Subject: Inline nitrogen wave soldering machine, 60 a year

We supply complete assembly lines to makers of power supplies and appliance controls. Their through-hole boards need an inline wave soldering machine that works under nitrogen, with lead-free tin at about 260 °C. We expect to take 60 machines a year.

Boards are 60 to 300 mm wide and 150 to 350 mm long, with parts up to 70 mm above and leads up to 5 mm below. Only 5 mm along each side edge is free for carrying. They arrive from the left, front edge fixed, and leave to the right. Our conveyors on both sides can be set from 700 to 900 mm high. We need 150 of the longest boards an hour, each with at least 90 s of preheating. Our solder recipes call for a climb of 4 to 5 degrees, changed only between products.

The machine must fit in 6.0 x 1.6 x 1.9 m (length, width, height) and weigh no more than 2,500 kg filled. Behind it is an aisle of 1.2 m. The nozzles are cleaned weekly from there, without a crane and without emptying the solder. Operators want to see the boards at the solder from the front, and to reach an emergency stop from front and rear.

The works provide 200 V three-phase at 63 A, nitrogen at 5 bar through a G1/2 connection, and a 260 mm extraction duct from above. Solder should be ready three hours after a cold start. Oxygen at the wave should stay below 1,000 ppm on no more than 20 m³/h of nitrogen.

We aim at a works cost of 70,000 euros. You are sheet-metal machine builders, so please keep dedicated tooling to parts that repeat in quantity. Final assembly is by two fitters with one overhead crane.

# The design

**1. What the brief fixes**

With a 50 mm gap, 150 boards of 350 mm an hour need 150 x 400 / 60 = 1,000 mm/min. Ninety seconds at that speed is 1,500 mm of preheating. The supply allows √3 x 200 x 63 = 21.8 kVA. The bath is a main load to lift: a pot of 380 x 830 x 250 mm holds about 490 kg of tin, or 4.8 kN.

**2. Tilt the whole tunnel, and keep the bath level**

A sloping conveyor in a level tunnel is the simpler frame. But over 1,700 mm of preheater a 4° climb changes the heating distance by 119 mm. So heaters, rails, curtains and lids share one stainless tunnel, pivoted near the left wall on two 20 mm trunnions.

A screw jack 2.83 m from the pivot gives the extra degree with a 49.4 mm stroke. It is turned by hand, since the slope changes only between products; a motor would add cost for nothing. Sleeves on the jack end the stroke at both slopes.

**3. Come back down steeply**

The tunnel delivers boards about 300 mm above line height. The outlet chains fall at 22° and need about 750 mm of floor length. At 10° they would need about 1,730 mm, making the machine 6.3 m long. Silicone sleeves on the chain pins stop boards sliding.

**4. Carry boards by 5 mm of edge**

Two endless chains carry L-shaped fingers. Under a centred board each finger has 3 mm of flat seat and a 1.5 mm sloping tip. A board can lie 0.5 mm farther over, against a finger's side stop, and then the two use the whole free edge; a 2 mm tip would reach 5.5 mm under it. Fingers repeat every 101.6 mm, so the largest gap between legs is 101.6 - 34 - 12, or about 56 mm. A 150 mm board always has a leg on each side of its centre. At the next even spacing, 152.4 mm, the gap is 106 mm and the board could tip.

The fingers are PEEK, in the grade with 30% glass fibre, which stands the solder. The torque limiter is set to 8 N m, about 195 N of pull on both chains together at the 41.1 mm sprocket radius.

The front rail is fixed. Four Tr16x4 screws, linked by chain, move the rear one over widths of 50 to 330 mm. Each rail is clamped near its outlet end and slides in its other saddles as it warms. A spring of 4 N/mm, compressed 60 mm, pushes each tail sprocket outward with 240 N, or 120 N in each strand of the chain.

The inlet pin chains are geared from the finger chains. One tail turn moves the fingers 10 x 25.4 = 254 mm, and the inlet 2 x 20 x 6.35 = 254 mm.

**5. Preheat and melt within 63 A**

Four 2 kW infrared panels at 425 mm pitch give 1,700 mm, or 102 s at 1,000 mm/min. Three would give 76.5 s.

Melting and heating 490 kg of tin takes about 57 MJ. Three 3 kW plates supply that in 1.8 h before losses. Two would take 2.6 h for the tin alone. With 1.5 kW for motors and controls the total is 18.5 kW.

**6. Seal the tunnel with the solder itself**

A gasket between tunnel and pot would have to stay tight while hot and at every slope. Instead, a titanium skirt hangs from the tunnel into the bath. At 4° its shallowest edge lies 33 mm under the resting solder. Slit silicone curtains close the tunnel ends, and three sintered diffusers feed nitrogen around the waves.

Tunnel gas passes a cooled flux collector and filter, then returns through 68 jets of 4 mm to cool the boards. At 14 l/s they blow at about 16 m/s.

**7. Titanium where solder touches**

Hot lead-free tin attacks stainless steel. Pot, ducts, nozzles, skirt, impellers and pump shafts are therefore titanium grade 2. The cost aim allows little more of it: the bath casing and tunnel are stainless 304, and frame and cabinet are painted mild steel.

A turbulent wave reaches between the leads, then a smooth wave finishes the joints. Both nozzles are 350 mm wide. The pumps have no bearing in the solder; their lower bearings stand 97 mm above it on vented necks. Belts let the motors stand beside the bath, one on each side.

**8. Lower the bath, then draw it out**

The nozzles reach 60 mm above the pot's rim, while the skirt hangs 78 mm below it. These extremes add up to 138 mm; the bath drops 150 and so clears the skirt everywhere. Raising the tunnel instead would take about another 3° and lift the outlet by more than 200 mm.

Four Tr24x5 screws lift the bath. At the rated 10.5 kN and 30% efficiency they need 10,500 x 0.005 / (2π x 0.3) = 28 N m; the brake gearmotor gives 30. The same lift raises the bath about 38 mm to follow the tunnel to 5°. A gap switch sets the height, and a stop plate backs it up.

Two profile rails then carry the bath 600 mm to the rear. This brings the nozzle walls out from behind the tunnel's rear beam. Their bolt heads stand 33 mm above the solder, so the nozzles come out of a full pot.

**9. Making**

- **Frame and hood:** sawn S235 tube and cut plate, welded. The bars under the profile rails are milled level after welding.
- **Cabinet:** mostly 1.5 mm DC01, laser cut, folded and painted. Folding needs no dedicated tools at 60 a year.
- **Tunnel:** mostly 2 mm stainless, folded and TIG welded. Long folds form its walls and rims.
- **Solder parts:** titanium sheet, laser cut, folded and welded under argon; shafts are turned.
- **Conveyor rails:** extruded 6063, hard anodised. At about 467 m a year a die replaces milling chain channels 3.9 m long. The end lead-ins are milled.
- **Fingers:** injection moulded. 162 x 60 = 9,720 a year justify a mould; the shape has draft and a parting line for its slide.
- **Curtains:** cut silicone sheet.
- **Bought:** motors, gearboxes, chains, screws, bearings, heaters, blowers, gas fittings and controls.

**10. Assembly**

1. Weld and paint the frame; fit its feet and electrical plate.
2. Fit the profile rails, carriage, lift and cradle.
3. Build the bath aside and lower it onto the cradle. Fit the flux collector and gas instruments.
4. Build the tunnel aside with its conveyors. It is longer than the cabinet, so lower it from above onto its bearing pads and jack.
5. Lower the separate hood over it and screw it down.
6. Fit hoses, console and interlocks; finish the wiring; hang panels and doors.

**11. Check against the brief**

- **Board sizes:** met. Width range is 50 to 330 mm; 150 mm boards stay supported.
- **Parts and leads:** met for parts. The top diffuser leaves 87 mm above a 1.6 mm board. Not shown for leads. The least clearance below is 8 mm, less up to about 1 mm of estimated rail sag. Leads of 5 mm leave 2 mm for the bow of a hot board, which must be measured on the widest ones; if it is more, sills and nozzles must go lower.
- **Edge margin:** met at nominal size, with nothing to spare; the mould's drawing must give the 5 mm from side stop to tip as an upper limit. A centred board uses 4.5 mm, and one that lies against a finger's side stop has the sloping tip 5 mm under that edge. The short tip leaves less to catch a sagging board. The chain pins and skids that take boards in and out reach up to 4.9 mm under such an edge.
- **Output and preheating:** met by speed and length. At 90 s the limit is 170 boards an hour. Board temperature is to be tested.
- **Slope:** met, 4 to 5°.
- **Conveyor heights:** met. The inlet is at 749 mm at 4° and 733 at 5°; the outlet is at 760 and 836. Both neighbouring conveyors must be reset with the slope, and placement lines at 900 mm or more need a step down.
- **Size:** met, about 5.37 x 1.44 x 1.71 m with the doors shut.
- **Filled mass:** met by estimate, 1,600 + 490 = 2,090 kg; to be weighed.
- **Supply:** not safely met with all heaters on, 18,500 / (√3 x 200) = 53 A on average. Four single-phase panels cannot load three phases equally: the busiest phase carries √(35² + 25² + 35 x 25) = 52 A for the heaters and up to 8 A for the drives and controls, about 60 A. The 3 A left do not cover the tolerance of heaters and mains. The controller must lock out the panel that doubles up on a phase pair while all the others heat; the busiest phase then carries √3 x 25 + 8 = 51 A.
- **Gas and duct connections:** met, G1/2 and a 260 mm collar.
- **Solder temperature:** 260 °C is within the bath's range; control is to be tested.
- **Warm-up:** about 2.5 h estimated; to be tested.
- **Oxygen and nitrogen use:** to be tested. The three flow meters read up to 18 m³/h together. Draughts at the mouths are the main risk.
- **Rear cleaning:** no crane or draining is needed, but the reach is to be tested. The drawn-out bath reaches about 570 mm into the aisle, while the nozzles stay almost wholly inside the cabinet's rear face and are reached from beside the bath, past the pump motors. The nozzle flanges' front 20 mm and front bolts stay under the beam, so they are lifted clear of the pot and then moved back. The draw-out must grow by 40 mm, past the beam and the gap switch that stands out 12 mm behind it, so that the nozzles lift straight up. This takes a longer draw screw and cable loop, rear runner blocks set 40 mm farther forward and as much more of the aisle; longer rails would meet the closed doors. A long key for the bolts' 10 mm heads must come with each machine; it isn't in the model yet. A lifting fork must also keep the hands from over the molten tin, and what it holds the nozzles by has to be worked out.
- **View:** partly met for wide boards, through door windows and glazed lids; missed for narrow ones. From an eye 1,650 mm high and 200 mm in front of the machine, the lid's front edge hides about the first 150 mm of board width. A camera above the glazed lid must show these boards at the console; its place has to be worked out, and whether a picture will do is a question to the buyer.
- **Emergency stops:** met at the front, with two. Missed at the rear while the doors are shut: the third stop is inside the bath doors and can be reached only once they are open. A fourth stop must go on the outside of the rear, clear of the swinging doors. The roof's rear edge has room for it; its fixing and the way of its cable have to be worked out.
- **Wave gap:** at 5° the smooth nozzle lies 10.7 mm below the board and the turbulent one about 8 mm. One bath height cannot suit both exactly, so pump speeds must be reset.
- **Works cost:** not costed; parts and hours must be priced against the 70,000 euros before release. Limited titanium, folded sheet, the hand jack and only two main tools serve it.
- **Two fitters, one crane:** bath, tunnel and hood are lifted one after another, so one crane serves; whether two fitters can guide them is to be tried on the first machine.

**12. Open points**

The model that follows does not yet show these changes:

- **Rear stop, longer draw-out, hold for the lifting fork, bolt key and heater lockout:** the machine is not released without them.
- **Camera:** its place and the buyer's answer must be settled before release.

design.py (build123d, millimetres) builds the pieces and their assembly, and ends with product, the parts list, where each made piece names the folder of its shop programs. Its other words: bodies: what moves as one, the first standing still; joins: how the copies of a body hold; joints: a tree, each at 0 in the pose drawn; stops: copies that meet at the end of a range; loops: pins that close a linkage; couples: gears, screws, belts and cables; cables: drawn only; order: each copy with the way it comes from, and how far; show: about six seconds of the product at work; slings: cloth or cord fast to two bodies; bends: pressed aside as the other moves; carries: the load of its use; yearly: how many are made in a year; spec: the ratings, loads, sizes and flows of such a product; drives: what moves each axis; tools: tool points with their payload; harnesses: wires and cables with their ends, holds and runs, cut to length. Part 1 of 8:

FILE: design.py
"""Inline nitrogen wave soldering machine for boards to 330 wide.

x runs with the boards from the cabinet's left wall, y from its front, z from the floor. In the tunnel,
u runs up the slope, v across from the middle and w up from the underside of the board.
"""
import contextlib
import functools
import math
from typing import NamedTuple

from build123d import *


X, Y, Z = Vector(1, 0, 0), Vector(0, 1, 0), Vector(0, 0, 1)


def pitch_radius(chain, teeth):
    return chain[0] / 2 / math.sin(math.pi / teeth)


# Cabinet
LENGTH, WIDTH = 3150, 1420
SILL_Z, WAIST_Z, KNEE_Z, ROOF_Z = 145, 930, 1230, 1500
BROW_Y = ROOF_Z - KNEE_Z  # the front leans back at 45 degrees
SKIN, SEAM, SKIN_DEPTH = 1.5, 5, 30  # sheet; gap round the doors and at the waist; the frame stands so far behind the front
HOOD_Z, ROOF_Y = WAIST_Z + SEAM, 310
PILLAR, PILLAR_LINE = 238, [(ROOF_Y, ROOF_Z), (BROW_Y, ROOF_Z), (0, KNEE_Z), (0, HOOD_Z), (26, HOOD_Z)]
BROW = Location((0, 0, KNEE_Z), (45, 0, 0))  # the sloping front: y up the slope, z outward
PANEL_WIDTH, PANEL_X = 1048, (524, 1575, 2626)
PULL, PULL_HOLE, PULL_PITCH, PULL_Z = (100, 46), (92, 38), 490, 811
HOOK_PITCH, HOOK, PANEL_SCREW_Y = 800, 8, 24.5
FOOT_X, FOOT_D = (156, 1055, 2146, 3030), 80
FAN_Y, FAN_Z, FAN_PITCH = 131, (429, 555), 71.5

# Frame: sections are wide, high, wall
BASE_TUBE, POST_TUBE, HOOD_TUBE, STILE_TUBE = (100, 60, 4), (60, 60, 3), (60, 60, 5), (40, 40, 6)
BACKING = 5  # tapped bars and plates behind thin sheet
BASE_Z, FLOOR = SILL_Z + BASE_TUBE[1], 3
FLOOR_Z = BASE_Z + FLOOR
BASE_HALF, POST_HALF, POST_CAP, FOOT_PAD = BASE_TUBE[0] / 2, POST_TUBE[0] / 2, 6, 20
BASE_X, BASE_Y = (BASE_HALF, LENGTH - BASE_HALF), (SKIN_DEPTH + BASE_HALF, WIDTH - BASE_HALF)
POST_X, POST_Y = (SKIN + POST_HALF, LENGTH - SKIN - POST_HALF), (SKIN_DEPTH + POST_HALF, WIDTH - POST_HALF)
WAIST_RAIL_Z, TOP_RAIL_Z = 920, ROOF_Z - SKIN - POST_HALF
CEILING_Z = TOP_RAIL_Z - POST_HALF
STILE_X, STILE_Z = (240, LENGTH / 2, LENGTH - 240), WAIST_RAIL_Z + POST_HALF + POST_CAP
STILE_KNEE = (50, KNEE_Z - 50 * math.tan(math.radians(22.5)))
FLOOR_SPANS, FLOOR_Y = ((105, 1990), (2050, 2510), (2570, 3080)), (95, 1350)
JOIST_X = (750, 2400)
OPENING_Y = (236, 1084)  # the tunnel passes the end walls between these

# Doors
DOOR_WIDTH, DOOR_X, DOOR_DEPTH = 1329, (907.5, 2242.5), 27
DOOR_LINE = [(296, ROOF_Z), (BROW_Y, ROOF_Z), (0, KNEE_Z), (0, 985), (28, 957)]
WINDOW, WINDOW_UP = (1258, 315), 193  # its middle lies so far up the slope
HANDLE_PITCH, HANDLE_AT = 98, (14, 971)
DOOR_HINGE, HINGE_PITCH, DOOR_OPEN = (303, ROOF_Z - 3), 900, 75
STRUT_FOOT, STRUT_HEAD, STRUT_X = (50, 1090), (203, 1406), DOOR_WIDTH / 2 - 17
STRUT_RUN = ((Vector(0, *STRUT_HEAD) - Vector(0, *DOOR_HINGE)).rotate(Axis.X, -DOOR_OPEN)
             + Vector(0, *DOOR_HINGE) - Vector(0, *STRUT_FOOT)).length - math.dist(STRUT_HEAD, STRUT_FOOT)
SWITCH_Z, REAR_SWITCH, MAGNET = 1030, (180, WIDTH - 41), (40, 22, 22)  # interlocks; the rear ones from their bay's middle
SWITCH_EYE = 14  # a switch senses so far over its seat
STATION, STATION_AT, STATION_SCREWS = (64, 170, 55), (LENGTH / 2 + POST_HALF, 1358, 1200), ((20, -93), (20, 93))  # behind the bath doors
REAR_DOOR, REAR_DOOR_Z, REAR_OPEN = (725, 1226, 25), 822, 119
REAR_HINGES = ((POST_X[0], 1), (LENGTH / 2, -1), (LENGTH / 2, 1), (POST_X[1], -1))  # the post, and on which side the door is
BAY_X = [(x + LENGTH / 2) / 2 for x in POST_X]
KNUCKLE_D, REAR_HINGE_Y = 14, WIDTH - 6

# Console
CONSOLE, CONSOLE_AT = (328, 350, 135), (-168, 15, 1320)  # wide, high, deep; the middle of its face
WEDGE_LINE = [(-332, 1141), (-332, 1112), (-101, 998), (0, 998)]
SCREEN, SCREEN_HOLE, SCREEN_UP = (228, 182), (214, 168), 51
BUTTON_PITCH, BUTTON_AT = 49, (-4, -103)
STOP_UP = 196  # emergency stops, up the pillars' slope

# Exhaust
BOX, BOX_AT, STUB_AT = (345, 470, 117), (1388, 710), (1345, 660)
COLLAR_D, COLLAR_HIGH, COLLAR_RING = 260, 90, 4
HOSE_D, CUFF_D, SPIGOT_D, RIB_PITCH, CUFF = 101, 97, 95, 16, 40
BEAD_AT = CUFF - RIB_PITCH / 2
HOSE_Z, ROOF_HOLE_X = 1552, 2750
VENT_X, VENT_Y = (870, 1290), 1220  # cooling air of the fume collector, in and out through the roof

# Catalogue sizes of the drives
# Chains: pitch, roller, half the width inside and outside the plates, plate height
CHAIN_25, CHAIN_35, CHAIN_40, CHAIN_2040 = (6.35, 3.3, 1.6, 3.2, 6), (9.525, 5.08, 2.4, 4.9, 9), (12.7, 7.92, 4, 7, 12), (25.4, 7.92, 4, 7, 12)
# Gearmotors: square, length, shaft, its length, screw pitch
MOTOR_80, MOTOR_90 = (80, 128, 12, 32, 66.5), (90, 185, 15, 38, 73.5)
KEYS = {12: (4, 1.5), 14: (5, 2), 15: (5, 2), 20: (6, 2.5)}  # DIN 6885, by the shaft: width, and height over the shaft
BLOCK_HIGH, BLOCK_PITCH, PAD = 33.3, 95, (140, 50, 12)  # pillow block UCP204 and the pad under it

# Tunnel
SLOPE, SLOPE_MORE = 4, 1  # degrees as it stands, and how much the jack adds
TUNNEL_Y, PASS_Z = 660, 810  # its middle, and the board's height at x = 0
TUNNEL = Location((0, TUNNEL_Y, PASS_Z), (0, -SLOPE, 0))
TUNNEL_UP = Z.rotate(Axis.Y, -SLOPE)
WALL_V, RIM_W, RIM_V, TIE_V, WALL = 370, 118, 325, 346, 2
# Troughs: from, to, depth under the board
INLET_TROUGH, PREHEAT_TROUGH, SOLDER_TROUGH, COOLING_TROUGH = (-807, 60, 80), (60, 1990, 170), (1990, 2580, 30), (2580, 3400, 80)
BEAM_TUBE, BEAM_U, BEAM_W = (50, 100, 5), (12, 3400), 72
BEAM_V = WALL_V + BEAM_TUBE[0]
BAND_U, BAND_W, BAND, BAND_SCREWS = (-819, -408), (46, 121), 10, ((-775, 65), (-744, 82), (-647, 103))
COVER, COVER_AT = (628, 205, 120), (-329, -6.5)  # chain cover: long, high, deep; its middle in u and w
COVER_LUG_U, CRANK_AT, CRANK_HUB = (-380, -60), (-576, -455), 24  # the crank's hub reaches through the cover
LID_WIDE, LID_HIGH, LID_W = 720, 62, RIM_W + 4
LID_TOP = LID_W + LID_HIGH
SEAL_V, SEAL_WIDE, SEAL_FREE = 356, 18, 1.5  # free height over fitted height: a third is squeezed
LID_JOINTS = (-817, -445, -77, 66, 900, 1734, 2568, 3402)  # inside the cabinet
INLET_PANE, LID_PANE, LID_HANDLE = (300, 560), (700, 480), (8, 34, 16)  # the handle's rod, height and bend
PORT_U, STRAP_U, COOLER_U = (-635, 2985), -568, 2685
PORT_THROTTLE = 18  # under each hose: at 150 Pa of extraction it passes 2.5 l/s, half of the nitrogen that is fed
JET_D, JET_ROWS, JET_HOLES = 4, (4, 40), (17, 20)  # cooling jets, by count and pitch: 14 l/s leave them at 16 m/s
COOLER_BOX, BLOWER_EYE = (220, 420, 60), (-42, 55)  # the gas enters the blower's scroll at this y and z
LONG_CURTAIN_U, THROAT_CURTAIN_U, OUTLET_CURTAIN_U = (-782, LID_JOINTS[1]), LID_JOINTS[3], (2860, 3370)  # their ties
CURTAIN_AT, FLAPS, FLAP, INLET_HEM = 25, 20, 32, 34  # from the tie's middle; count and width of the flaps; their end over loose parts
GATE, SILL_W, GATE_TOP, GATE_AT = 300, -8, 105, 18  # the walls under the curtains: half their window, its sill, their top; from the tie
BAFFLE_U, BAFFLE, MOUTH_SILL = (-796, -694), 10, -37
RIM_BAR_U, RIM_BAR_V = (-805, 3365), 336
PIVOT_U, PIVOT_V, JACK_U, JACK_W = 80, 458, 2900, -165
PIVOT_AT, JACK_AT = (TUNNEL * Pos(PIVOT_U, 0, BEAM_W)).position, (TUNNEL * Pos(JACK_U, 0, JACK_W)).position
JACK_Z, JACK_LEAD, JACK_NUT = 680, 4, (12, 80)  # its seat, its lead, and its nut's ends over the seat
STEEPEST_UP = TUNNEL_UP.rotate(Axis.Y, -SLOPE_MORE)
JACK_STROKE = (JACK_W - BEAM_W - (JACK_AT - PIVOT_AT).dot(STEEPEST_UP)) / STEEPEST_UP.Z  # from the flattest slope to the steepest
JACK_STOP_D, JACK_STOP_Z = 28, [JACK_Z + z - JACK_AT.Z for z in (JACK_NUT[1], JACK_NUT[0] - JACK_STROKE)]  # stop sleeves; their faces from the pin
ZONES, ZONE, PREHEAT_U, HEATER_TRAY = 4, 425, 1030, (421, 440, 78)
STEM_AT, LINING, PANEL_HEATER = ((-70, -120), (70, -120)), 40, 30  # a heater's stems carry its leads and its thermocouple's
JACKET = (2 * ZONE, 708, 25 + SKIN)  # round the lagging under the preheater
LUG_U, EYE_D, EYE_W, SHOE_U = 500, 24, RIM_W + 34, (1000, 2630)  # lifting eyes; the width chains' shoes
HEAD_GUARD, BLIND_U, BLIND_W = (330, 700, 183), 3125, -170
STOP_PLATE, GAP_SWITCH = (90, 728, 5), (2250, 55)  # what ends the bath's rise at any slope; the switch's u, between the waves, and w
SKIRT, SKIRT_U, SKIRT_W = (350, 410), 2279, -125
DIFFUSER_AT, TOP_DIFFUSER_W = (157, -45), 95  # to each side of the skirt's middle, and their heights
PIPE, PIPE_V, PIPE_W, SAMPLE_AT = (8, 1, 20), BEAM_V + 4, 104, (2030, -18)  # gas pipes: diameter, wall, bend; their upper ends
FUME_AT, EYE_AT = (480, -70), (-750, -140)  # the port to the fume collector; the inlet's board sensor
BRUSH_U, BRUSH_V, BRUSH_PAN, BRUSH_W = -170, 60, (120, 60, 24), -32  # finger washer: outside each rail's middle
MANIFOLD_AT, MANIFOLD, MANIFOLD_PORTS = (-40, 165), (100, 30, 50), (-40, -20, 20, 40)

# Hoses, from the roof onward
INLET_HOSE = [(BOX_AT[0] - BOX[0] / 2, TUNNEL_Y, HOSE_Z),
              *[(x, TUNNEL_Y, z) for x, z in ((900, 1552), (600, 1552), (300, 1553), (150, 1554), (40, 1555), (-60, 1533), (-132, 1482), (-260, 1355),
                                              (-408, 1213), (-490, 1154), (-582, 1109), (-636, 1054))],
              (TUNNEL * Pos(PORT_U[0], 0, LID_TOP)).position]
OUTLET_HOSE = [(BOX_AT[0] + BOX[0] / 2, TUNNEL_Y, HOSE_Z),
               *[(x, TUNNEL_Y, z) for x, z in ((2000, 1552), (2400, 1553), (2600, 1554), (2715, 1538), (2800, 1478), (2925, 1335))],
               (TUNNEL * Pos(PORT_U[1], 0, LID_TOP)).position]

# Conveyors. Each rail has its own v, counted from its middle toward the board.
BOARD, WIDTH_RANGE = (330, 250, 1.6), (50, 330)  # the board in the machine: long, wide, thick
HEAD_TEETH = 10
HEAD_R = pitch_radius(CHAIN_2040, HEAD_TEETH)
EDGE = HEAD_R + 20  # from a rail's middle to the board's edge
RAIL_V = {1: -WIDTH_RANGE[1] / 2 - EDGE, -1: BOARD[1] - WIDTH_RANGE[1] / 2 + EDGE}  # by the side on which the board lies
HEAD_U = 3640
TAIL_U = HEAD_U - 157 * CHAIN_2040[0]
FINGER_LOOP = [(0, 0, HEAD_R), (HEAD_U - TAIL_U, 0, HEAD_R)]
FINGER_LINKS, LEG_PITCH, LEG_WIDE = 4, 34, 12  # a finger on every second outer link
RAIL_SCREWS, TAKE_UP, TAIL_LUG = (44, 32, (88, 0)), 26, (35, 45, 17)  # the sprocket plates' screws; the tail takes up two links
SPRING, SPRING_FREE, SPRING_FITTED = (15, 2.5, 44), 195, 135  # take-up spring: outside, wire, coils
SPRING_PORT, SPRING_W = 16, 33  # its bore in the rail
RAIL_SEAT, RAIL_W, CHAIN_W, RAIL_TOP, RAIL_LENGTH = 10, 22, 44, 66, HEAD_U - TAIL_U - 100
RAIL_COVER_SCREWS = (3, 900, 1000)  # count, pitch, and the middle one from the rail's middle
FINGER_BACK = [(15, RAIL_TOP - 1), (15.7, 0), (17, -2.5)]  # y, z; the mould's slide shuts on this line
FINGER_FACE, LEDGE, LEDGE_TIP, LEG_BEVEL = 19.5, 23, 24.5, (6.5, 2.2)  # y of the board's side stop, its flat seat and its lead-in
TRACK_PLAY, LEAD_IN = 0.4, (20, 2)  # round the chain in its channel; the flare at a rail's ends, long and deep
RIB_V, LIP_V, FLANK_V = HEAD_R - 4.2, HEAD_R + CHAIN_2040[4] / 2 + TRACK_PLAY, HEAD_R + 15.2  # what guides rollers, plates and legs
SKID, SKID_W, SKID_U = (100, 19.5, 4), -3.2, (HEAD_U - 8, TAIL_U + 22)  # under the fingers where they take and leave a board
HEAD_FENCE = [(COOLING_TROUGH[1] + 2, -347), (HEAD_U - 85, -347), (HEAD_U + 30, -299), (HEAD_U + 73, -256), (HEAD_U + 73, -190)]  # u, v
FENCE_TOP = RAIL_TOP + 6
CROSS_W, SIDE_V, SIDE, PIN_V = -50, 40, 6, 57.5  # gearboxes' cross shafts; side plates; pin chains
DRIVER_TEETH, OUTLET_HEXAGON, HEXAGON_PLAY = 20, 12, 0.2
PIN_R, IDLER_R, DRIVER_R = 1.2, pitch_radius(CHAIN_25, 12), pitch_radius(CHAIN_25, DRIVER_TEETH)
BEVEL_MODULE, BEVEL_TEETH, MITRE_TEETH = 1.5, (24, 12), 24
SPLINE_D, SPLINE_HUB, SPLINE_GROOVE = 15, 22, 3
NOSE_U = -868
KNUCKLE_U, KNUCKLE_R, INLET_GUIDE, GUIDE_NOSE, IDLER_TAKE_UP = TAIL_U - 56, 20, 400, 10, 7
INLET_LOOP = [(NOSE_U + 17 - TAIL_U, -PIN_R - IDLER_R, IDLER_R), (0, CROSS_W, DRIVER_R), (KNUCKLE_U - TAIL_U, -PIN_R - KNUCKLE_R, KNUCKLE_R)]
STATION_PLATE, MOTOR_PLATE, ARM, HUB_PLAY = 8, 8, 12, 0.2
STATION_V, ARM_V = WALL_V + STATION_PLATE, BEAM_V + ARM
SCREW_W, BAR_OFFSET, WIDTH_LEAD, WIDTH_R = -25, 45, 4, pitch_radius(CHAIN_35, 16)
SADDLE, NUT_PITCH, BUSH_D, SHOE_R, SHOE_OFF, WIDTH_SHOE = (92, 96, 70), 37, 25, 17, 9, 44
SADDLE_SCREWS, GROWTH = ((20, -38), (20, 38)), 5  # a hot rail grows so much more than the tunnel
TAIL_SLOT, TAIL_SLOT_AT, INLET_NUT_SCREWS = TAKE_UP + GROWTH, (TAKE_UP - GROWTH) / 2, (16, -17)  # the screws' pitch and height
STATION_U = [-539 + links * CHAIN_35[0] for links in (0, 67, 258, 374)]  # width screws
BOARD_U, BOARD_IN, BOARD_OUT = 1500, 2600, 2500  # its place in the tunnel, its way from the inlet, and on to the outlet

# Outlet conveyor: s runs down its slope from the top of the front rail, n stands up from that
OUTLET_FALL = 22
OUTLET = Location((3753, TUNNEL_Y, 1069), (0, OUTLET_FALL, 0))
OUTLET_RAIL, OUTLET_LENGTH, OUTLET_PASS = (25, 70, 3), 792, -25
OUTLET_LOOP = [(-49, OUTLET_PASS - PIN_R - IDLER_R, IDLER_R), (764, OUTLET_PASS - PIN_R - DRIVER_R, DRIVER_R)]
OUTLET_GUIDE_S, OUTLET_GUIDE_PITCH = 356, 340  # the middle of a chain's guide, and its screws' pitch
TRAY_S, TRAY_N, TRAY_V, TRAY = (282, 737), (-198, -71), -209, 4
OUTLET_BUSH, ARM_U = (36, 30, 40), 3305  # outside, bore, length; the middle of the arm's root
OUTLET_BARS, OUTLET_SCREW_S, OUTLET_FAN_AT = ((320, -153), (429, -118)), (98, 343, 674), (510, -10)
AMPLIFIER_AT, OUTLET_EYE_S = (516, -88), 670  # the eye stands on the tray's floor
OUTLET_FAN = (120, 25, 105)  # square, depth, screw pitch
GRILLE, GRILLE_SLOT, GRILLE_ROW = (22, 56), 4, (13, 8)  # over the fan: inner and outer radius; too narrow for a finger

# Solder bath, about the middle of its rim
BATH_AT, SOLDER_KG = Vector(2280, 845, 910), 490
POT, POT_WALL, RIM, SOLDER_DOWN = (380, 830, 250), 3, 8, 20  # inside: along the line, across, deep
POT_SIDE, HEATER, LAGGING, END_LAGGING = POT[2] + POT_WALL - RIM, 15, 40, 50
CASING, CASING_FOOT, CASING_FOOT_X = (500, 940, 320), (50, 800, 10), (-195, 195)
DUCT, DUCT_X, DUCT_Z = (150, 812, 70), 85, -215
NOZZLE_Y, NOZZLE_WIDE, NOZZLE_Z = TUNNEL_Y - BATH_AT.Y, 350, DUCT_Z + DUCT[2] + BACKING + 3
CHIP_LIP, MAIN_LIP, WEIR_LIP = 43, 54, 58
WEIR_X, WEIR_SCREWS = 52, ((-120, 20), (120, 20))
JET_CAP, JET_SCREW, NOZZLE_BOLT = (48, 22), (120, CHIP_LIP - 14), (10, 150)  # the bolt's hexagon and its height
RIB, RIB_Z, CLAMP_Y = (12, 40, 860), -130, (-250, 250)  # the casing's ribs, and their screws that press the heaters to the pot
DRAIN_Z, DRAIN_BORE, DRAIN_SEAT, DRAIN_LENGTH = -232, 7, 76, 105
DRAIN_HEATER, SPOUT, SPOUT_AT = (30, 22, 70), (12, 1.5, 150), DRAIN_SEAT + 6  # outside, bore, length; outside, wall, length
HEATER_X, HEATER_Z, LEAD_Z, LEAD_TUBE = POT[0] / 2 + POT_WALL + HEATER / 2, -POT[2] - POT_WALL - HEATER / 2, -170, (12, 48)
LEAD_AT = ((-HEATER_X, LEAD_Z), (-110, HEATER_Z), (HEATER_X, LEAD_Z))  # x, z at which the heaters' leads leave to the rear
LEAK_AT, PROBE_X, PROBE_Y = (110, HEATER_Z), (-180, -158, -136), 58  # probes: under the pot; thermocouple, overheat and level in the bridge
LEVEL_DIP = 18  # the level probe's tip under the solder at rest
PUMP_Y, BRIDGE, PUMP_HIGH, IMPELLER_D = 325, 12, 178, 120
BEARING_Z, BEARING, IMPELLER_Z, BLADE = (77, 157), (25, 52, 15), DUCT_Z + DUCT[2] - 4, (24, 56, 8, 16, 58, 2)
BLADES, KEY, KEY_Z, CIRCLIP, FIN_Z, FIN_D = 6, (8, 7, 28), 192, (55, 2.15), range(68, 160, 14), (68, 90)
LANTERN_D, LANTERN_VENT = 54, (20, 46)  # the neck under the bearings; its vents' diameter and height
FLAG_TOP = (TUNNEL * Pos(GAP_SWITCH[0], BEAM_V + 16, GAP_SWITCH[1] - 7)).position - BATH_AT
PUMP_MOTOR_X, PUMP_MOTOR_Z, PUMP_MOTOR_SCREWS = 358, 160, (115, 4, 45)
BRACKET_SCREWS, BELT_TAKE_UP = ((232, -40), (232, 40)), 8
PULLEY_R, BELT_Z, BELT_GUARD = (60, 30), 190, (850, 140, 62)

# Lift and draw-out, x from the bath's middle
LIFT_RANGE, DRAW_OUT, LIFT_LEAD = (-150, 39), 600, 5
DECK_Y, DECK_RIB, DECK_RIB_X = (120, 1100), (20, 940, 50), 215
TRACK_X, TRACK_Y, TRACK_LENGTH, TRACK_HIGH = (BATH_AT.X - 260, BATH_AT.X + 260), 745, 1280, 12
TRACK_HOLES, RUNNER_Y, CARRIAGE_Z, DECK = (16, 80), (175, 725), BASE_Z + TRACK_HIGH + 45, 20
CRADLE_Z = BATH_AT.Z - CASING[2] - CASING_FOOT[2] - DECK
LIFT_TEETH, LIFT_HUB, THRUST_TOP = 16, (44, 26, 4), 36  # a sprocket's hub: diameter, length, and how much of it lies behind the teeth
THRUST_PITCH, THRUST_TURN, ANVIL_D = 100, 40, 26  # a screw support's bolts stand clear of the sprocket; its turn on the deck; its open back
LIFT_R, LIFT_X, LIFT_Y, GUIDE_Y = pitch_radius(CHAIN_40, LIFT_TEETH), 24 * CHAIN_40[0], (540, 540 + 40 * CHAIN_40[0]), 810
LIFT_LOOP = [(-LIFT_X, LIFT_Y[0], LIFT_R), (LIFT_X, LIFT_Y[0], LIFT_R), (LIFT_X, LIFT_Y[1], LIFT_R), (-LIFT_X, LIFT_Y[1], LIFT_R)]
LIFT_MOTOR_AT = Vector(-LIFT_X, LIFT_Y[0]) + (X * 25 * CHAIN_40[0]).rotate(Axis.Z, -45)
LIFT_MOTOR_LOOP = [LIFT_LOOP[0], (LIFT_MOTOR_AT.X, LIFT_MOTOR_AT.Y, LIFT_R)]
POST_SHOULDER, CRADLE_BUSH = CRADLE_Z + LIFT_RANGE[0] - CARRIAGE_Z - DECK, (40, 30, 60)
POST_TOP = POST_SHOULDER + LIFT_RANGE[1] - LIFT_RANGE[0] + CRADLE_BUSH[2]
LIFT_CHAIN_Z = [THRUST_TOP + k * LIFT_HUB[1] - LIFT_HUB[2] for k in (1, 2)]  # over the carriage
STOOL_HIGH, STOOL_SCREWS, LIFT_SHOE = LIFT_CHAIN_Z[1] + 32, ((-38, -105), (38, -105)), LIFT_CHAIN_Z[0] + 10
DRAW_X, DRAW_Z, DRAW_BEARING_Y, DRAW_NUT_Y = 2700, FLOOR_Z + PAD[2] + BLOCK_HIGH, (350, 1085), (400, 425)
DRAW_MOTOR_Y = DRAW_BEARING_Y[0] - 88
CROSS_X = (650, 1200, *TRACK_X, DRAW_X, JACK_AT.X)

# Fume collector, behind the preheater
COLLECTOR, COLLECTOR_LIP, COLLECTOR_X, WARM_PORT_X = (460, 210, 894), 25, 930, 1030
COLLECTOR_TOP = FLOOR_Z + COLLECTOR[2] + 3 + BACKING
LIP_SCREW_X, LIP_SCREW_Z = COLLECTOR[0] / 2 - 14, (40, 420, 800)
TUBE_SHEET_Z, COOLING_TUBE, TUBE_Y = 830, (38, 1.5, 620), (-70, -24, 22, 68)  # the tubes' diameter, wall and leg
TUBE_X = (VENT_X[0] - COLLECTOR_X, WARM_PORT_X - COLLECTOR_X)
SHAFT_X, FILTER_AT, FILTER = 128, (168, 0, 150), (64, 44, 508)
NIPPLE, NIPPLE_Z = (32, 1.5, 40), (550, 770)  # for the gas hoses: in on the left, out on the right
COLD_AIR_HOSE = [(VENT_X[0], VENT_Y, z) for z in (ROOF_Z - SKIN, 1365, COLLECTOR_TOP + 125)]
WARM_AIR_HOSE = [(x, VENT_Y, z) for x, z in ((VENT_X[1], ROOF_Z - SKIN), (1258, 1395), (1160, 1303), (1062, 1210), (WARM_PORT_X, COLLECTOR_TOP))]

# Finger washer, on the left wall
WASHER, WASHER_AT, WASHER_PUMP_Z = (90, 180, 120), (-45, 868, 494), 26
PUMP_TERMINALS = (40, 46, 36)  # the cable enters the top of the pump's sealed box

# Electrical plate and gas panel
PLATE, PLATE_AT = (1500, 480, 4), (890, 241.5, 510)  # wide, high, thick; the middle of its back
DIN_Z, DIN_LENGTH, WIRE_DEPTH = (680, 440), 1460, 36  # the wires leave the units so far before the plate
WIRE_DUCT, WIRE_DUCT_AT, DUCT_BEAD, TERMINAL = (1340, 60, 80), (840, 565), 0.6, 3.5
UPPER_UNITS = {"safety relay": 210, "power supply": 290, "controller": 480, "board": 720, "relays": 860, "drive contactor": 945,
               "bath contactor": 1000, "drive breakers": 1100, "heater breakers": 1340, "heater contactor": 1560}
LOWER_UNITS = {"console terminals": 231, "safety terminals": 372, "tunnel terminals": 513, "conveyor drive": 608, "outlet drive": 656,
               "width drive": 704, **{f"zone {k + 1} relay": 750 + 42 * k for k in range(ZONES)}, "thermocouple inputs": 940,
               **{f"bath {k + 1} relay": 1000 + 42 * k for k in range(3)}, "chip pump drive": 1150, "main pump drive": 1230,
               "bath terminals": 1337, "lift drive": 1432, "draw drive": 1480, "main breaker": 1560}
INTERFACE, INTERFACE_HOLES, CARRIER_HIGH = (120, 80, 1.6), (108, 68), 30
HEADER_X = {"J1": -28, "J3": 0, "J2": 28}  # the board's plugs toward the duct
HEADER_NETS = {"J1": ("+24V", "0V", "READY", "OFFER", "BOARD_WAITS", "NEXT_READY", "LEVEL", "LEAK"), "J3": ("LEVEL_PROBE", "LEAK_PROBE"),
               "J2": ("READY_1", "READY_2", "BOARD_WAITS_CONTACT", "0V", "OFFER_1", "OFFER_2", "NEXT_READY_CONTACT", "0V")}
LINE_SOCKET_AT = ((440, 155), (490, 155))  # under the floor, for the machines before and behind
SUPPLY_AT, FRAME_EARTH = (3002, 170), (PLATE_AT[0] + PLATE[0] / 2 - 20, PLATE_AT[1], 240)
ISOLATOR, ISOLATOR_AT, ISOLATOR_KNOB = (90, 130, 90), (SUPPLY_AT[1], 700), 60  # wide, high, deep; y and z on the right wall
EARTH_BAR, EARTH_BAR_AT, EARTH_DEPTH = (1360, 10, 16), (870, 320), 10  # long, high, deep; its wires lie so far before the plate
EARTH_BAR_SCREWS, WIRE_DUCT_SCREWS, DIN_SCREWS = (2, EARTH_BAR[0] - 20), (3, 550), (4, 450)  # count and pitch
GAS_PANEL, GAS_PANEL_AT = (440, 760, 45, 4), (400, 1290)
METER_X, METER_Z, REGULATOR_AT, VALVE_AT, ANALYSER_AT = (-70, 0, 70), 490, (-82, 180), (50, 180), (160, 490)  # as seen from the rear
METER_HIGH, REGULATOR_HIGH, VALVE_HIGH, ANALYSER_HIGH = 180, 150, 90, 140

# Ways of the cables and hoses
STRIP, TIE_HOLE = (60, 3), 6  # tie strips: wide, thick
RISER_Z, SILL_STRIP_X, HOOD_STRIP_X, HANGER = (320, 830), (1800, 2620), (180, 2920), 150
FEED_STRIP_X, FEED_STRIP_Y = (1940, 2600), POST_Y[0] + POST_HALF  # two more of the riser's strips carry the mains feed
RISER_X, SILL_STRIP_Y, HOOD_STRIP_Y, HANGER_Y = POST_X[0] + 20, FLOOR_Y[0] - 4, ROOF_Y + 50, VENT_Y + 19
BEAM_STRIP, BEAM_STRIP_V, HEATER_STRIP, HEATER_STRIP_V = (600, 3300, 90), 404, (200, 1700, 80), -60  # from, to, wide
WEDGE_HOLE, WALL_HOLE = (CONSOLE_AT[1] + CONSOLE[2] / 2, 1070), (656, 567)
BATH_LOOP_X, SHELF_Y = BATH_AT.X - 450, (820, 1270)
POST_AT, POST_THICK, LIMIT_HIGH = (BATH_AT.X - 368, 440), 4, 12  # the carriage's sensor post
ARM_HOLE = (610, -165)  # the cables enter the outlet's tray here

# ---------------------------------------------------------------- materials and finishes

STEEL, SHEET, STAINLESS, TITANIUM = "mild steel S235", "steel DC01", "stainless steel 304", "titanium grade 2"
ALUMINIUM, PROFILE, BRONZE, FIBRE = "aluminium 6061-T6", "aluminium 6063-T6", "bronze CuSn12", "ceramic fibre board"
SOFT_ALUMINIUM, SPONGE = "aluminium 5052-H32", "silicone"  # the seals are of closed-cell silicone sponge
PAINT, BARE, ZINC, BLACK, GREY = "#d2d0c8 paint", "stainless steel", "zinc steel", "black plastic", "#8a8d90 paint"

# Metric screws: pitch, clearance hole, cap head and its key, button head, its height and its key.
METRIC = {4: (0.7, 4.5, 7, 3, 7.6, 2.2, 2.5), 5: (0.8, 5.5, 8.5, 4, 9.5, 2.75, 3), 6: (1, 6.6, 10, 5, 10.5, 3.3, 4),
          8: (1.25, 9, 13, 6, 14, 4.4, 5), 10: (1.5, 11, 16, 8, 17.5, 5.5, 6)}
CAP, BUTTON, SET = ("Cap screw", "ISO4762"), ("Button screw", "ISO7380"), ("Set screw", "ISO4026")
NOZZLE = ("Nozzle screw", "ISO4762")  # of titanium, as it lies in the solder
PLAY, TIGHT = 0.06, 0.03  # a running shaft is so much under its hole, a pressed one so much over
SLOT_PLAY = 2  # a long piece's slots are so much longer than wide, for the scatter of its screws' pitch and for growth


# ---------------------------------------------------------------- sketches

def rect(width, height, centre=(0, 0), r=0):
    with BuildSketch() as s, Locations(centre):
        RectangleRounded(width, height, r) if r else Rectangle(width, height)
    return s.sketch


def span(a0, a1, b0, b1, r=0):
    return rect(abs(a1 - a0), abs(b1 - b0), ((a0 + a1) / 2, (b0 + b1) / 2), r)


def discs(d, *centres):
    with BuildSketch() as s, Locations(*(centres or [(0, 0)])):
        Circle(d / 2)
    return s.sketch


def slots(d, travel, *centres, turn=0):
    with BuildSketch() as s, Locations(*centres):
        SlotCenterToCenter(travel, d, rotation=turn)
    return s.sketch


def screw_slots(d, xs):
    """Clearance slots along x for a row of metric screws."""
    return slots(METRIC[d][1], SLOT_PLAY, *[(x, 0) for x in xs])


def openings(width, height, xs, ys):
    with BuildSketch() as s, Locations(*[(x, y) for x in xs for y in ys]):
        Rectangle(width, height)
    return s.sketch


def hexagon(flats):
    with BuildSketch() as s:
        RegularPolygon(flats / 2, 6, major_radius=False)
    return s.sketch


def keyed_bore(d):
    """With the keyway toward +x."""
    wide, proud = KEYS[d]
    return discs(d) + span(0, d / 2 + proud + 0.3, -wide / 2, wide / 2)


def outline(*corners):
    """A polygon; a third number rounds that corner."""
    if sum(a[0] * b[1] - b[0] * a[1] for a, b in zip(corners, corners[1:] + corners[:1])) < 0:
        corners = corners[::-1]
    with BuildSketch() as s:
        Polygon(*[c[:2] for c in corners], align=None)
        for a, b, r in (c for c in corners if len(c) == 3):
            fillet(s.vertices().sort_by_distance((a, b, 0))[0], r)
    return s.sketch


def beside(line, distance):
    """The polyline that runs so far to the left of another."""
    normals = [Z.cross(Vector(b) - Vector(a)).normalized() for a, b in zip(line, line[1:])]
    pairs = zip(line, normals[:1] + normals, normals + normals[-1:])
    return [tuple(Vector(p) + (m + n) * (distance / (1 + m.dot(n))))[:2] for p, m, n in pairs]


def folded(line, t, r=None):
    """Section of a folded sheet: the metal lies to the left of the line; r is the inside radius."""
    r, near, far = r or t, list(line), beside(line, t)
    for k in range(1, len(line) - 1):
        turns_left = (Vector(line[k]) - Vector(line[k - 1])).cross(Vector(line[k + 1]) - Vector(line[k])).Z > 0
        near[k], far[k] = (*near[k], r + t * turns_left), (*far[k], r + t * (not turns_left))
    return outline(*near, *far[::-1])


def channel(width, height, t):
    return folded([(-width / 2, height), (-width / 2, 0), (width / 2, 0), (width / 2, height)], t)


def wrap(wheels, more=0):
    """What a taut band round wheels (a, b, radius), listed anticlockwise, encloses."""
    def rim(wheel, angle):
        return wheel[0] + (wheel[2] + more) * math.cos(angle), wheel[1] + (wheel[2] + more) * math.sin(angle)

    runs = list(zip(wheels, wheels[1:] + wheels[:1]))
    outward = [math.atan2(b[1] - a[1], b[0] - a[0]) - math.acos((a[2] - b[2]) / math.dist(a[:2], b[:2])) for a, b in runs]
    with BuildSketch() as s:
        with BuildLine():
            for (a, b), on, off in zip(runs, outward, outward[1:] + outward[:1]):
                Line(rim(a, on), rim(b, on))
                ThreePointArc(rim(b, on), rim(b, on + (off - on) % math.tau / 2), rim(b, off))
        make_face()
    return s.sketch


def grid(a, b, centre=(0, 0)):
    """The four corners of a rectangle."""
    return [(centre[0] + i * a / 2, centre[1] + j * b / 2) for i in (-1, 1) for j in (-1, 1)]


def circle(d, count, start=0):
    return [tuple((X * d / 2).rotate(Axis.Z, start + 360 * k / count))[:2] for k in range(count)]


def row(count, pitch, centre=0):
    return [centre + (k - (count - 1) / 2) * pitch for k in range(count)]


# ---------------------------------------------------------------- features of the part being built

def pad(sketch, axis, a, b, mode=Mode.ADD):
    """Extrudes from a to b along an axis. The sketch is (y, z) for X, (x, z) for Y and (x, y) for Z."""
    plane = Plane.YZ if axis is X else Plane.XZ if axis is Y else Plane.XY
    extrude(Pos(axis * min(a, b)) * (plane * sketch), abs(b - a), dir=axis, mode=mode)


def cut(sketch, axis, a, b):
    pad(sketch, axis, a, b, Mode.SUBTRACT)


def turned(*profile):
    """Revolves a profile (radius, z) about Z."""
    revolve(Plane.XZ * outline(*profile), Axis.Z)


def sleeve(outside, bore, a, b, axis=Z):
    pad(discs(outside) - discs(bore), axis, a, b)


def shaft_key(d, z0, z1):
    """The parallel key that a bought shaft comes with, toward +x."""
    wide, proud = KEYS[d]
    pad(slots(wide, z1 - z0 - wide, (0, (z0 + z1) / 2), turn=90), X, 0, d / 2 + proud)


def tube(section, length, start=0, end=0):
    """A hollow section (wide, high, wall) along X, its ends leaning by so many degrees."""
    wide, high, wall = section
    lean0, lean1 = (high * math.tan(math.radians(a)) for a in (start, end))
    pad(rect(wide, high, r=2 * wall) - rect(wide - 2 * wall, high - 2 * wall, r=wall), X, -high, length + high)
    pad(outline((-lean0, -high), (length - lean1, -high), (length + lean1, high), (lean0, high)), Y, -wide, wide, Mode.INTERSECT)


def pan(length, width, height, t):
    """A sheet on z = 0 with four flanges folded up; the corners are relieved and close to 0.2.
    Where it holds gas or liquid they are then welded tight"""
    pad(channel(length, height, t), Y, 2 * t - width / 2, width / 2 - 2 * t)
    pad(channel(width, height, t), X, 2 * t - length / 2, length / 2 - 2 * t)
    for axis, across, along in ((X, length, width), (Y, width, length)):
        for side in (-1, 1):
            pad(span(t + 0.2 - along / 2, along / 2 - t - 0.2, 2 * t, height), axis, side * across / 2, side * (across / 2 - t))


def spigot(z=0):
    """A hose spigot standing on z; its bead keeps the clipped hose on."""
    r = SPIGOT_D / 2
    turned((r - 2, z), (r, z), (r, z + BEAD_AT - 4), (r + 1.8, z + BEAD_AT, 3), (r, z + BEAD_AT + 4), (r, z + CUFF), (r - 2, z + CUFF))


def ribbed_hose(points, start, end):
    """A wire-ribbed hose through points, from the first; its straight ends point along start and end."""
    points = [Vector(p) - Vector(points[0]) for p in points]
    path = Edge.make_spline([start * CUFF, *points[1:-1], points[-1] - end * CUFF], tangents=[start, end])
    count = 2 * round(path.length / RIB_PITCH)
    cuff = (0, CUFF - RIB_PITCH, BEAD_AT)
    stations = [*((start * s, start) for s in cuff), *((path @ (k / count), path % (k / count)) for k in range(count + 1)),
                *((points[-1] - end * s, end) for s in cuff[::-1])]
    rims = [((HOSE_D if k % 2 == 0 and 0 < k < len(stations) - 1 else CUFF_D) / 2, Plane(origin, x_dir=Y, z_dir=along))
            for k, (origin, along) in enumerate(stations)]
    outer = [Wire.make_circle(r, plane) for r, plane in rims]
    inner = [Wire.make_circle(r - (CUFF_D - SPIGOT_D) / 2, plane) for r, plane in rims[:3] + rims[3:-3:2] + rims[-3:]]
    faces = [Face.make_surface_from_curves(a.edge(), b.edge()) for rings in (outer, inner) for a, b in zip(rings, rings[1:])]
    add(Solid(Shell([*faces, Face(outer[0], [inner[0]]), Face(outer[-1], [inner[-1]])])))


# ---------------------------------------------------------------- the parts list

PIECES = {}  # what each piece is made of, or bought as
HOLES = {}  # each piece's screw holes, as the build list places them: (mouth, outward axis, diameter, depth, pitch if tapped)


def listed(card, name=None):
    """Enters a piece in the parts list, and gives it its screw holes as the last feature."""
    def enter(shape):
        @functools.cache
        @functools.wraps(shape)
        def make():
            if not HOLES[make.name]:
                return shape()
            with BuildPart() as p:
                add(shape())
                for d, depth in sorted({hole[2:4] for hole in HOLES[make.name]}):
                    with Locations(*[facing(*hole[:2]) for hole in HOLES[make.name] if hole[2:4] == (d, depth)]):
                        Cylinder(d / 2, depth, align=(Align.CENTER, Align.CENTER, Align.MAX), mode=Mode.SUBTRACT)
            return p.part

        folder = shape.__name__.removeprefix("make_")
        make.name = name or folder.replace("_", " ").capitalize()
        PIECES[make.name], HOLES[make.name] = card if "bought" in card else {"folder": folder, **card}, []
        return make
    return enter


def made(material, finish, **more):
    return listed({"material": material, "finish": finish, **more})


def bought(what, finish, grams=None, **more):
    return listed({"bought": what, "finish": finish, **({"grams": grams} if grams else {}), **more})


def thread(male, d, pitch, z0, z1):
    return [{"male": male, "d": d, "pitch": pitch, "from": [0, 0, z0], "to": [0, 0, z1]}]


@functools.cache
def screw(kind, d, length):
    _, _, cap_d, cap_key, button_d, button_high, button_key = METRIC[d]
    metal = {"material": TITANIUM, "finish": "titanium"} if kind is NOZZLE else {"finish": BARE}

    @listed({"bought": f"{kind[1]} M{d}x{length}", **metal}, f"{kind[0]} M{d}x{length}")
    def make_screw():
        with BuildPart() as p:
            turned((0, 0), (0, -length), (d / 2 - 0.5, -length), (d / 2, 0.5 - length), (d / 2, 0))
            if kind in (CAP, NOZZLE):
                pad(discs(cap_d), Z, 0, d)
                cut(hexagon(cap_key), Z, 0.45 * d, d)
            elif kind is BUTTON:
                turned((0, 0), (button_d / 2, 0), (button_d / 2, 0.15 * button_high), (0.4 * button_d, 0.65 * button_high),
                       (0.22 * button_d, button_high), (0, button_high))
                cut(hexagon(button_key), Z, 0.4 * button_high, button_high)
            else:
                cut(hexagon(d / 2), Z, -0.45 * d, 0)
        return p.part

    make_screw.d, make_screw.length = d, length
    return make_screw


# ---------------------------------------------------------------- frame

@made(STEEL, PAINT)
def make_base_beam():
    with BuildPart() as p:
        tube(BASE_TUBE, LENGTH - 2 * BASE_TUBE[0])
        cut(discs(22, *[(x - BASE_TUBE[0], 0) for x in FOOT_X]), Z, -30, 0)
    return p.part


@made(STEEL, PAINT)
def make_base_end_beam():
    with BuildPart() as p:
        tube(BASE_TUBE, WIDTH - SKIN_DEPTH - 3)
    return p.part


@made(STEEL, PAINT)
def make_beam_cap():
    with BuildPart() as p:
        pad(rect(*BASE_TUBE[:2], r=8), Z, 0, 3)
    return p.part


@made(STEEL, PAINT)
def make_cross_beam():
    with BuildPart() as p:
        tube(BASE_TUBE, BASE_Y[1] - BASE_Y[0] - BASE_TUBE[0])
    return p.part


@made(STEEL, PAINT, threads=thread(False, 20, 2.5, -FOOT_PAD, 0))
def make_foot_pad():
    with BuildPart() as p:
        pad(rect(90, 76, r=5), Z, -FOOT_PAD, 0)
        cut(discs(20), Z, -FOOT_PAD, 0)  # tapped M20
    return p.part


@bought("levelling foot M20 x 150, disc 80, 15 kN", "chrome", 750, threads=thread(True, 20, 2.5, 35, 180))
def make_levelling_foot():
    with BuildPart() as p:
        turned((0, 0), (FOOT_D / 2, 0), (FOOT_D / 2, 8, 4), (16, 24), (14, 30), (10, 32), (10, 180), (0, 180))
    return p.part


@bought("ISO4035 M20", ZINC)
def make_foot_nut():
    with BuildPart() as p:
        pad(hexagon(30) - discs(20), Z, 0, 10)
    return p.part


@made(STEEL, PAINT)
def make_front_post():
    with BuildPart() as p:
        tube(POST_TUBE, WAIST_RAIL_Z - POST_HALF - BASE_Z)
    return p.part


@made(STEEL, PAINT)
def make_rear_post():
    with BuildPart() as p:
        tube(POST_TUBE, CEILING_Z - POST_CAP - BASE_Z)
    return p.part


@made(STEEL, PAINT)
def make_post_cap():
    with BuildPart() as p:
        pad(span(-POST_HALF, POST_HALF, -100, POST_HALF, 4), Z, 0, POST_CAP)
    return p.part


@made(STEEL, PAINT)
def make_waist_rail():
    with BuildPart() as p:
        tube(HOOD_TUBE, LENGTH - 2 * SKIN)
    return p.part


@made(STEEL, PAINT)
def make_panel_hook():
    """A lower panel's top flange lies on it, with the tooth in its slot."""
    with BuildPart() as p:
        pad(outline((8, 0), (12, 0), (13, 3), (18, 3), (18, 0), (SKIN_DEPTH, 0), (SKIN_DEPTH, -32), (8, -10)), X, -HOOK / 2, HOOK / 2)
    return p.part


@made(STEEL, PAINT)
def make_pivot_post():
    with BuildPart() as p:
        tube(BASE_TUBE, PIVOT_AT.Z - BLOCK_HIGH - PAD[2] - BASE_Z)
    return p.part


@made(STEEL, PAINT)
def make_bearing_pad():
    with BuildPart() as p:
        pad(rect(*PAD[:2], r=4), Z, 0, PAD[2])
    return p.part


@made(STEEL, PAINT)
def make_jack_post():
    with BuildPart() as p:
        tube(BASE_TUBE, JACK_Z - 12 - FLOOR_Z)
    return p.part


@made(STEEL, PAINT)
def make_jack_pad():
    with BuildPart() as p:
        pad(rect(140, 110, r=4) - discs(30), Z, -12, 0)
    return p.part


@made(STEEL, PAINT)
def make_track_bar():
    """Milled level after welding, to seat a profile rail."""
    with BuildPart() as p:
        pad(span(-25, 25, 0, TRACK_HIGH), Y, -TRACK_LENGTH / 2, TRACK_LENGTH / 2)
    return p.part


@made(STEEL, PAINT)
def make_plate_post():
    with BuildPart() as p:
        tube(STILE_TUBE, PLATE_AT[2] + PLATE[1] / 2 - FLOOR_Z)
    return p.part


def floor_sheet(x0, x1):
    with BuildPart() as p:
        pad(span(0, x1 - x0, 0, FLOOR_Y[1] - FLOOR_Y[0]), Z, 0, FLOOR)
    return p.part


@made(SHEET, PAINT)
def make_left_floor():
    with BuildPart() as p:
        add(floor_sheet(*FLOOR_SPANS[0]))
        cut(Pos(-FLOOR_SPANS[0][0], -FLOOR_Y[0]) * discs(20.5, *LINE_SOCKET_AT), Z, 0, FLOOR)
    return p.part


@made(SHEET, PAINT)
def make_middle_floor():
    return floor_sheet(*FLOOR_SPANS[1])


@made(SHEET, PAINT)
def make_right_floor():
    with BuildPart() as p:
        add(floor_sheet(*FLOOR_SPANS[2]))
        cut(Pos(-FLOOR_SPANS[2][0], -FLOOR_Y[0]) * discs(40.5, SUPPLY_AT), Z, 0, FLOOR)
    return p.part


@made(SHEET, PAINT)
def make_lower_left_wall():
    with BuildPart() as p:
        pad(span(SKIN_DEPTH, WIDTH, BASE_Z, WAIST_Z), X, 0, SKIN)
        cut(span(*OPENING_Y, 715, ROOF_Z, 5), X, 0, SKIN)
        cut(discs(76, *[(FAN_Y, z) for z in FAN_Z]), X, 0, SKIN)
        cut(span(92, 170, 736, 748, 4), X, 0, SKIN)
        cut(rect(56, 36, (597, 536), 6), X, 0, SKIN)
        cut(discs(16, (316, 645), WALL_HOLE), X, 0, SKIN)
    return p.part


@made(SHEET, PAINT)
def make_lower_right_wall():
    with BuildPart() as p:
        pad(span(SKIN_DEPTH, WIDTH, BASE_Z, WAIST_Z), X, 0, SKIN)
        cut(discs(ISOLATOR_KNOB + 2, ISOLATOR_AT), X, 0, SKIN)
    return p.part


# ---------------------------------------------------------------- hood: upper frame, roof and pillars

@made(STEEL, PAINT)
def make_hinge_rail():
    with BuildPart() as p:
        tube(HOOD_TUBE, LENGTH - 2 * SKIN)
    return p.part


@made(STEEL, PAINT)
def make_rear_rail():
    with BuildPart() as p:
        tube(HOOD_TUBE, LENGTH - 2 * SKIN)
    return p.part


@made(STEEL, PAINT)
def make_roof_joist():
    with BuildPart() as p:
        tube(HOOD_TUBE, WIDTH - ROOF_Y - 2 * POST_TUBE[0])
    return p.part


@made(STEEL, PAINT)
def make_rafter():
    with BuildPart() as p:
        tube(STILE_TUBE, (ROOF_Y - STILE_KNEE[0]) * math.sqrt(2), -22.5, 45)
    return p.part


@made(STEEL, PAINT)
def make_stile():
    with BuildPart() as p:
        tube(STILE_TUBE, STILE_KNEE[1] - STILE_Z, 0, 22.5)
    return p.part


@made(STEEL, PAINT)
def make_stile_foot():
    with BuildPart() as p:
        pad(span(-50, 50, -20, 36, 4), Z, -POST_CAP, 0)
    return p.part


def upper_wall(opening_top):
    top, brow, knee, foot, lip = beside(PILLAR_LINE, SKIN)
    with BuildPart() as p:
        pad(outline((WIDTH, top[1]), (*brow, SKIN), (*knee, SKIN), (*foot, SKIN), lip, (lip[0], HOOD_Z), (WIDTH, HOOD_Z)), X, 0, SKIN)
        cut(span(*OPENING_Y, 0, opening_top, 5), X, 0, SKIN)
    return p.part


@made(SHEET, PAINT)
def make_upper_left_wall():
    with BuildPart() as p:
        add(upper_wall(1005))
        cut(discs(50, WEDGE_HOLE), X, 0, SKIN)  # into the console's bracket
    return p.part


@made(SHEET, PAINT)
def make_upper_right_wall():
    return upper_wall(1310)  # the tunnel rises in it as the slope is set


@made(SHEET, PAINT)
def make_pillar():
    with BuildPart() as p:
        pad(folded(PILLAR_LINE, SKIN), X, -PILLAR / 2, PILLAR / 2)
        extrude(BROW * discs(22.3, (0, STOP_UP)), -SKIN, mode=Mode.SUBTRACT)
    return p.part


def cheek(line):
    """Closes the end of a pillar or door."""
    outer = beside(line, SKIN)
    back, top = KNEE_Z - DOOR_DEPTH * math.tan(math.radians(22.5)), ROOF_Z - 14
    with BuildPart() as p:
        pad(outline(outer[0], *[(*corner, SKIN) for corner in outer[1:-1]], outer[-1], (DOOR_DEPTH, outer[-1][1] + 10),
                    (DOOR_DEPTH, back), (DOOR_DEPTH + top - back, top), (outer[0][0], top)), X, -SKIN / 2, SKIN / 2)
    return p.part


@made(SHEET, PAINT)
def make_pillar_cheek():
    return cheek([DOOR_LINE[0], *PILLAR_LINE[1:]])


@made(SHEET, PAINT)
def make_left_roof():
    with BuildPart() as p:
        pad(span(0, LENGTH / 2, ROOF_Y, WIDTH), Z, -SKIN, 0)
        cut(discs(146, STUB_AT) + discs(28.5, GAS_PANEL_AT), Z, -SKIN, 0)
        cut(discs(22, *[(x + a, VENT_Y + b) for x in VENT_X for a, b in [(0, 0), *circle(56, 6)]]), Z, -SKIN, 0)
    return p.part

@made(SHEET, PAINT)
def make_right_roof():
    with BuildPart() as p:
        pad(span(0, LENGTH / 2, ROOF_Y, WIDTH), Z, -SKIN, 0)
        cut(rect(250, 116, (ROOF_HOLE_X - LENGTH / 2, TUNNEL_Y), 55), Z, -SKIN, 0)
    return p.part


@made(SHEET, PAINT)
def make_exhaust_box():
    """Open below; drawn as it is folded, top down."""
    with BuildPart() as p:
        pan(*BOX, SKIN)
        cut(discs(COLLAR_D - 10), Z, 0, SKIN)
        cut(discs(SPIGOT_D - 4, (TUNNEL_Y - BOX_AT[1], ROOF_Z + BOX[2] - HOSE_Z)), X, -BOX[0], BOX[0])
    return p.part


@made(SHEET, PAINT)
def make_collar_ring():
    with BuildPart() as p:
        sleeve(COLLAR_D - 2 * SKIN, COLLAR_D - 2 * SKIN - 2 * COLLAR_RING, 0, 20)
    return p.part


@made(SHEET, PAINT)
def make_exhaust_collar():
    """Takes the works' extraction duct."""
    with BuildPart() as p:
        sleeve(COLLAR_D, COLLAR_D - 2 * SKIN, 0, COLLAR_HIGH)
    return p.part


@made(STEEL, PAINT)
def make_exhaust_stub():
    """Draws the warm air from under the roof."""
    with BuildPart() as p:
        sleeve(150, 146, -130, 0)
    return p.part


@made(STEEL, PAINT)
def make_roof_spigot():
    with BuildPart() as p:
        spigot()
    return p.part


@made(SHEET, PAINT)
def make_wedge_cheeks():
    """Front, top and back of the bracket under the console."""
    top = CONSOLE_AT[2] - CONSOLE[1] / 2
    with BuildPart() as p:
        pad(folded([(CONSOLE[2], WEDGE_LINE[-1][1]), (CONSOLE[2], top), (0, top), (0, WEDGE_LINE[-1][1])], 2), X, WEDGE_LINE[0][0], 0)
        cut(outline(*WEDGE_LINE[1:3], (WEDGE_LINE[1][0], WEDGE_LINE[2][1])), Y, 0, CONSOLE[2])
        cut(discs(40, (-60, CONSOLE[2] / 2)), Z, top - 2, top)
    return p.part


@made(SHEET, PAINT)
def make_wedge_sole():
    with BuildPart() as p:
        pad(folded(WEDGE_LINE, 2), Y, 2, CONSOLE[2] - 2)
    return p.part


@made(STEEL, PAINT)
def make_console_plate():
    """Takes the console's screws inside its bracket"""
    return slab(230, 70, BACKING)


@made(STEEL, PAINT)
def make_wall_doubler():
    """Carries the console's moment across the wall to the pillar"""
    with BuildPart() as p:
        pad(span(SKIN, 175, 965, 1200) - discs(50, WEDGE_HOLE), X, 0, BACKING)
    return p.part


# ---------------------------------------------------------------- panels and doors

@made(SHEET, PAINT)
def make_lower_panel():
    high = WAIST_Z - SILL_Z
    with BuildPart() as p:
        pan(PANEL_WIDTH, high, SKIN_DEPTH, SKIN)
        for side in (-1, 1):
            cut(rect(*PULL_HOLE, (side * PULL_PITCH / 2, PULL_Z - SILL_Z - high / 2)), Z, 0, SKIN)
            cut(rect(HOOK + 2, 8, (side * HOOK_PITCH / 2, 15)), Y, high / 2 - SKIN, high / 2)
    return p.part


@bought("recessed snap-in pull 100 x 46 for sheet of 1.5", BLACK, 35, material="ABS")
def make_recessed_pull():
    wide, high = PULL_HOLE[0] - 0.4, PULL_HOLE[1] - 0.4
    with BuildPart() as p:
        pad(rect(*PULL, r=3), Z, 0, 2.5)
        pad(rect(wide, high), Z, -20, 0)
        for side in (-1, 1):
            pad(outline((side * wide / 2, -SKIN), (side * (wide / 2 + 0.8), -SKIN), (side * wide / 2, -8)), Y, -8, 8)
        cut(rect(wide - 3, high - 3), Z, -18.5, 0)
        cut(span(3 - wide / 2, wide / 2 - 3, 1.5 - high / 2, 7, 2), Z, 0, 2.5)
    return p.part
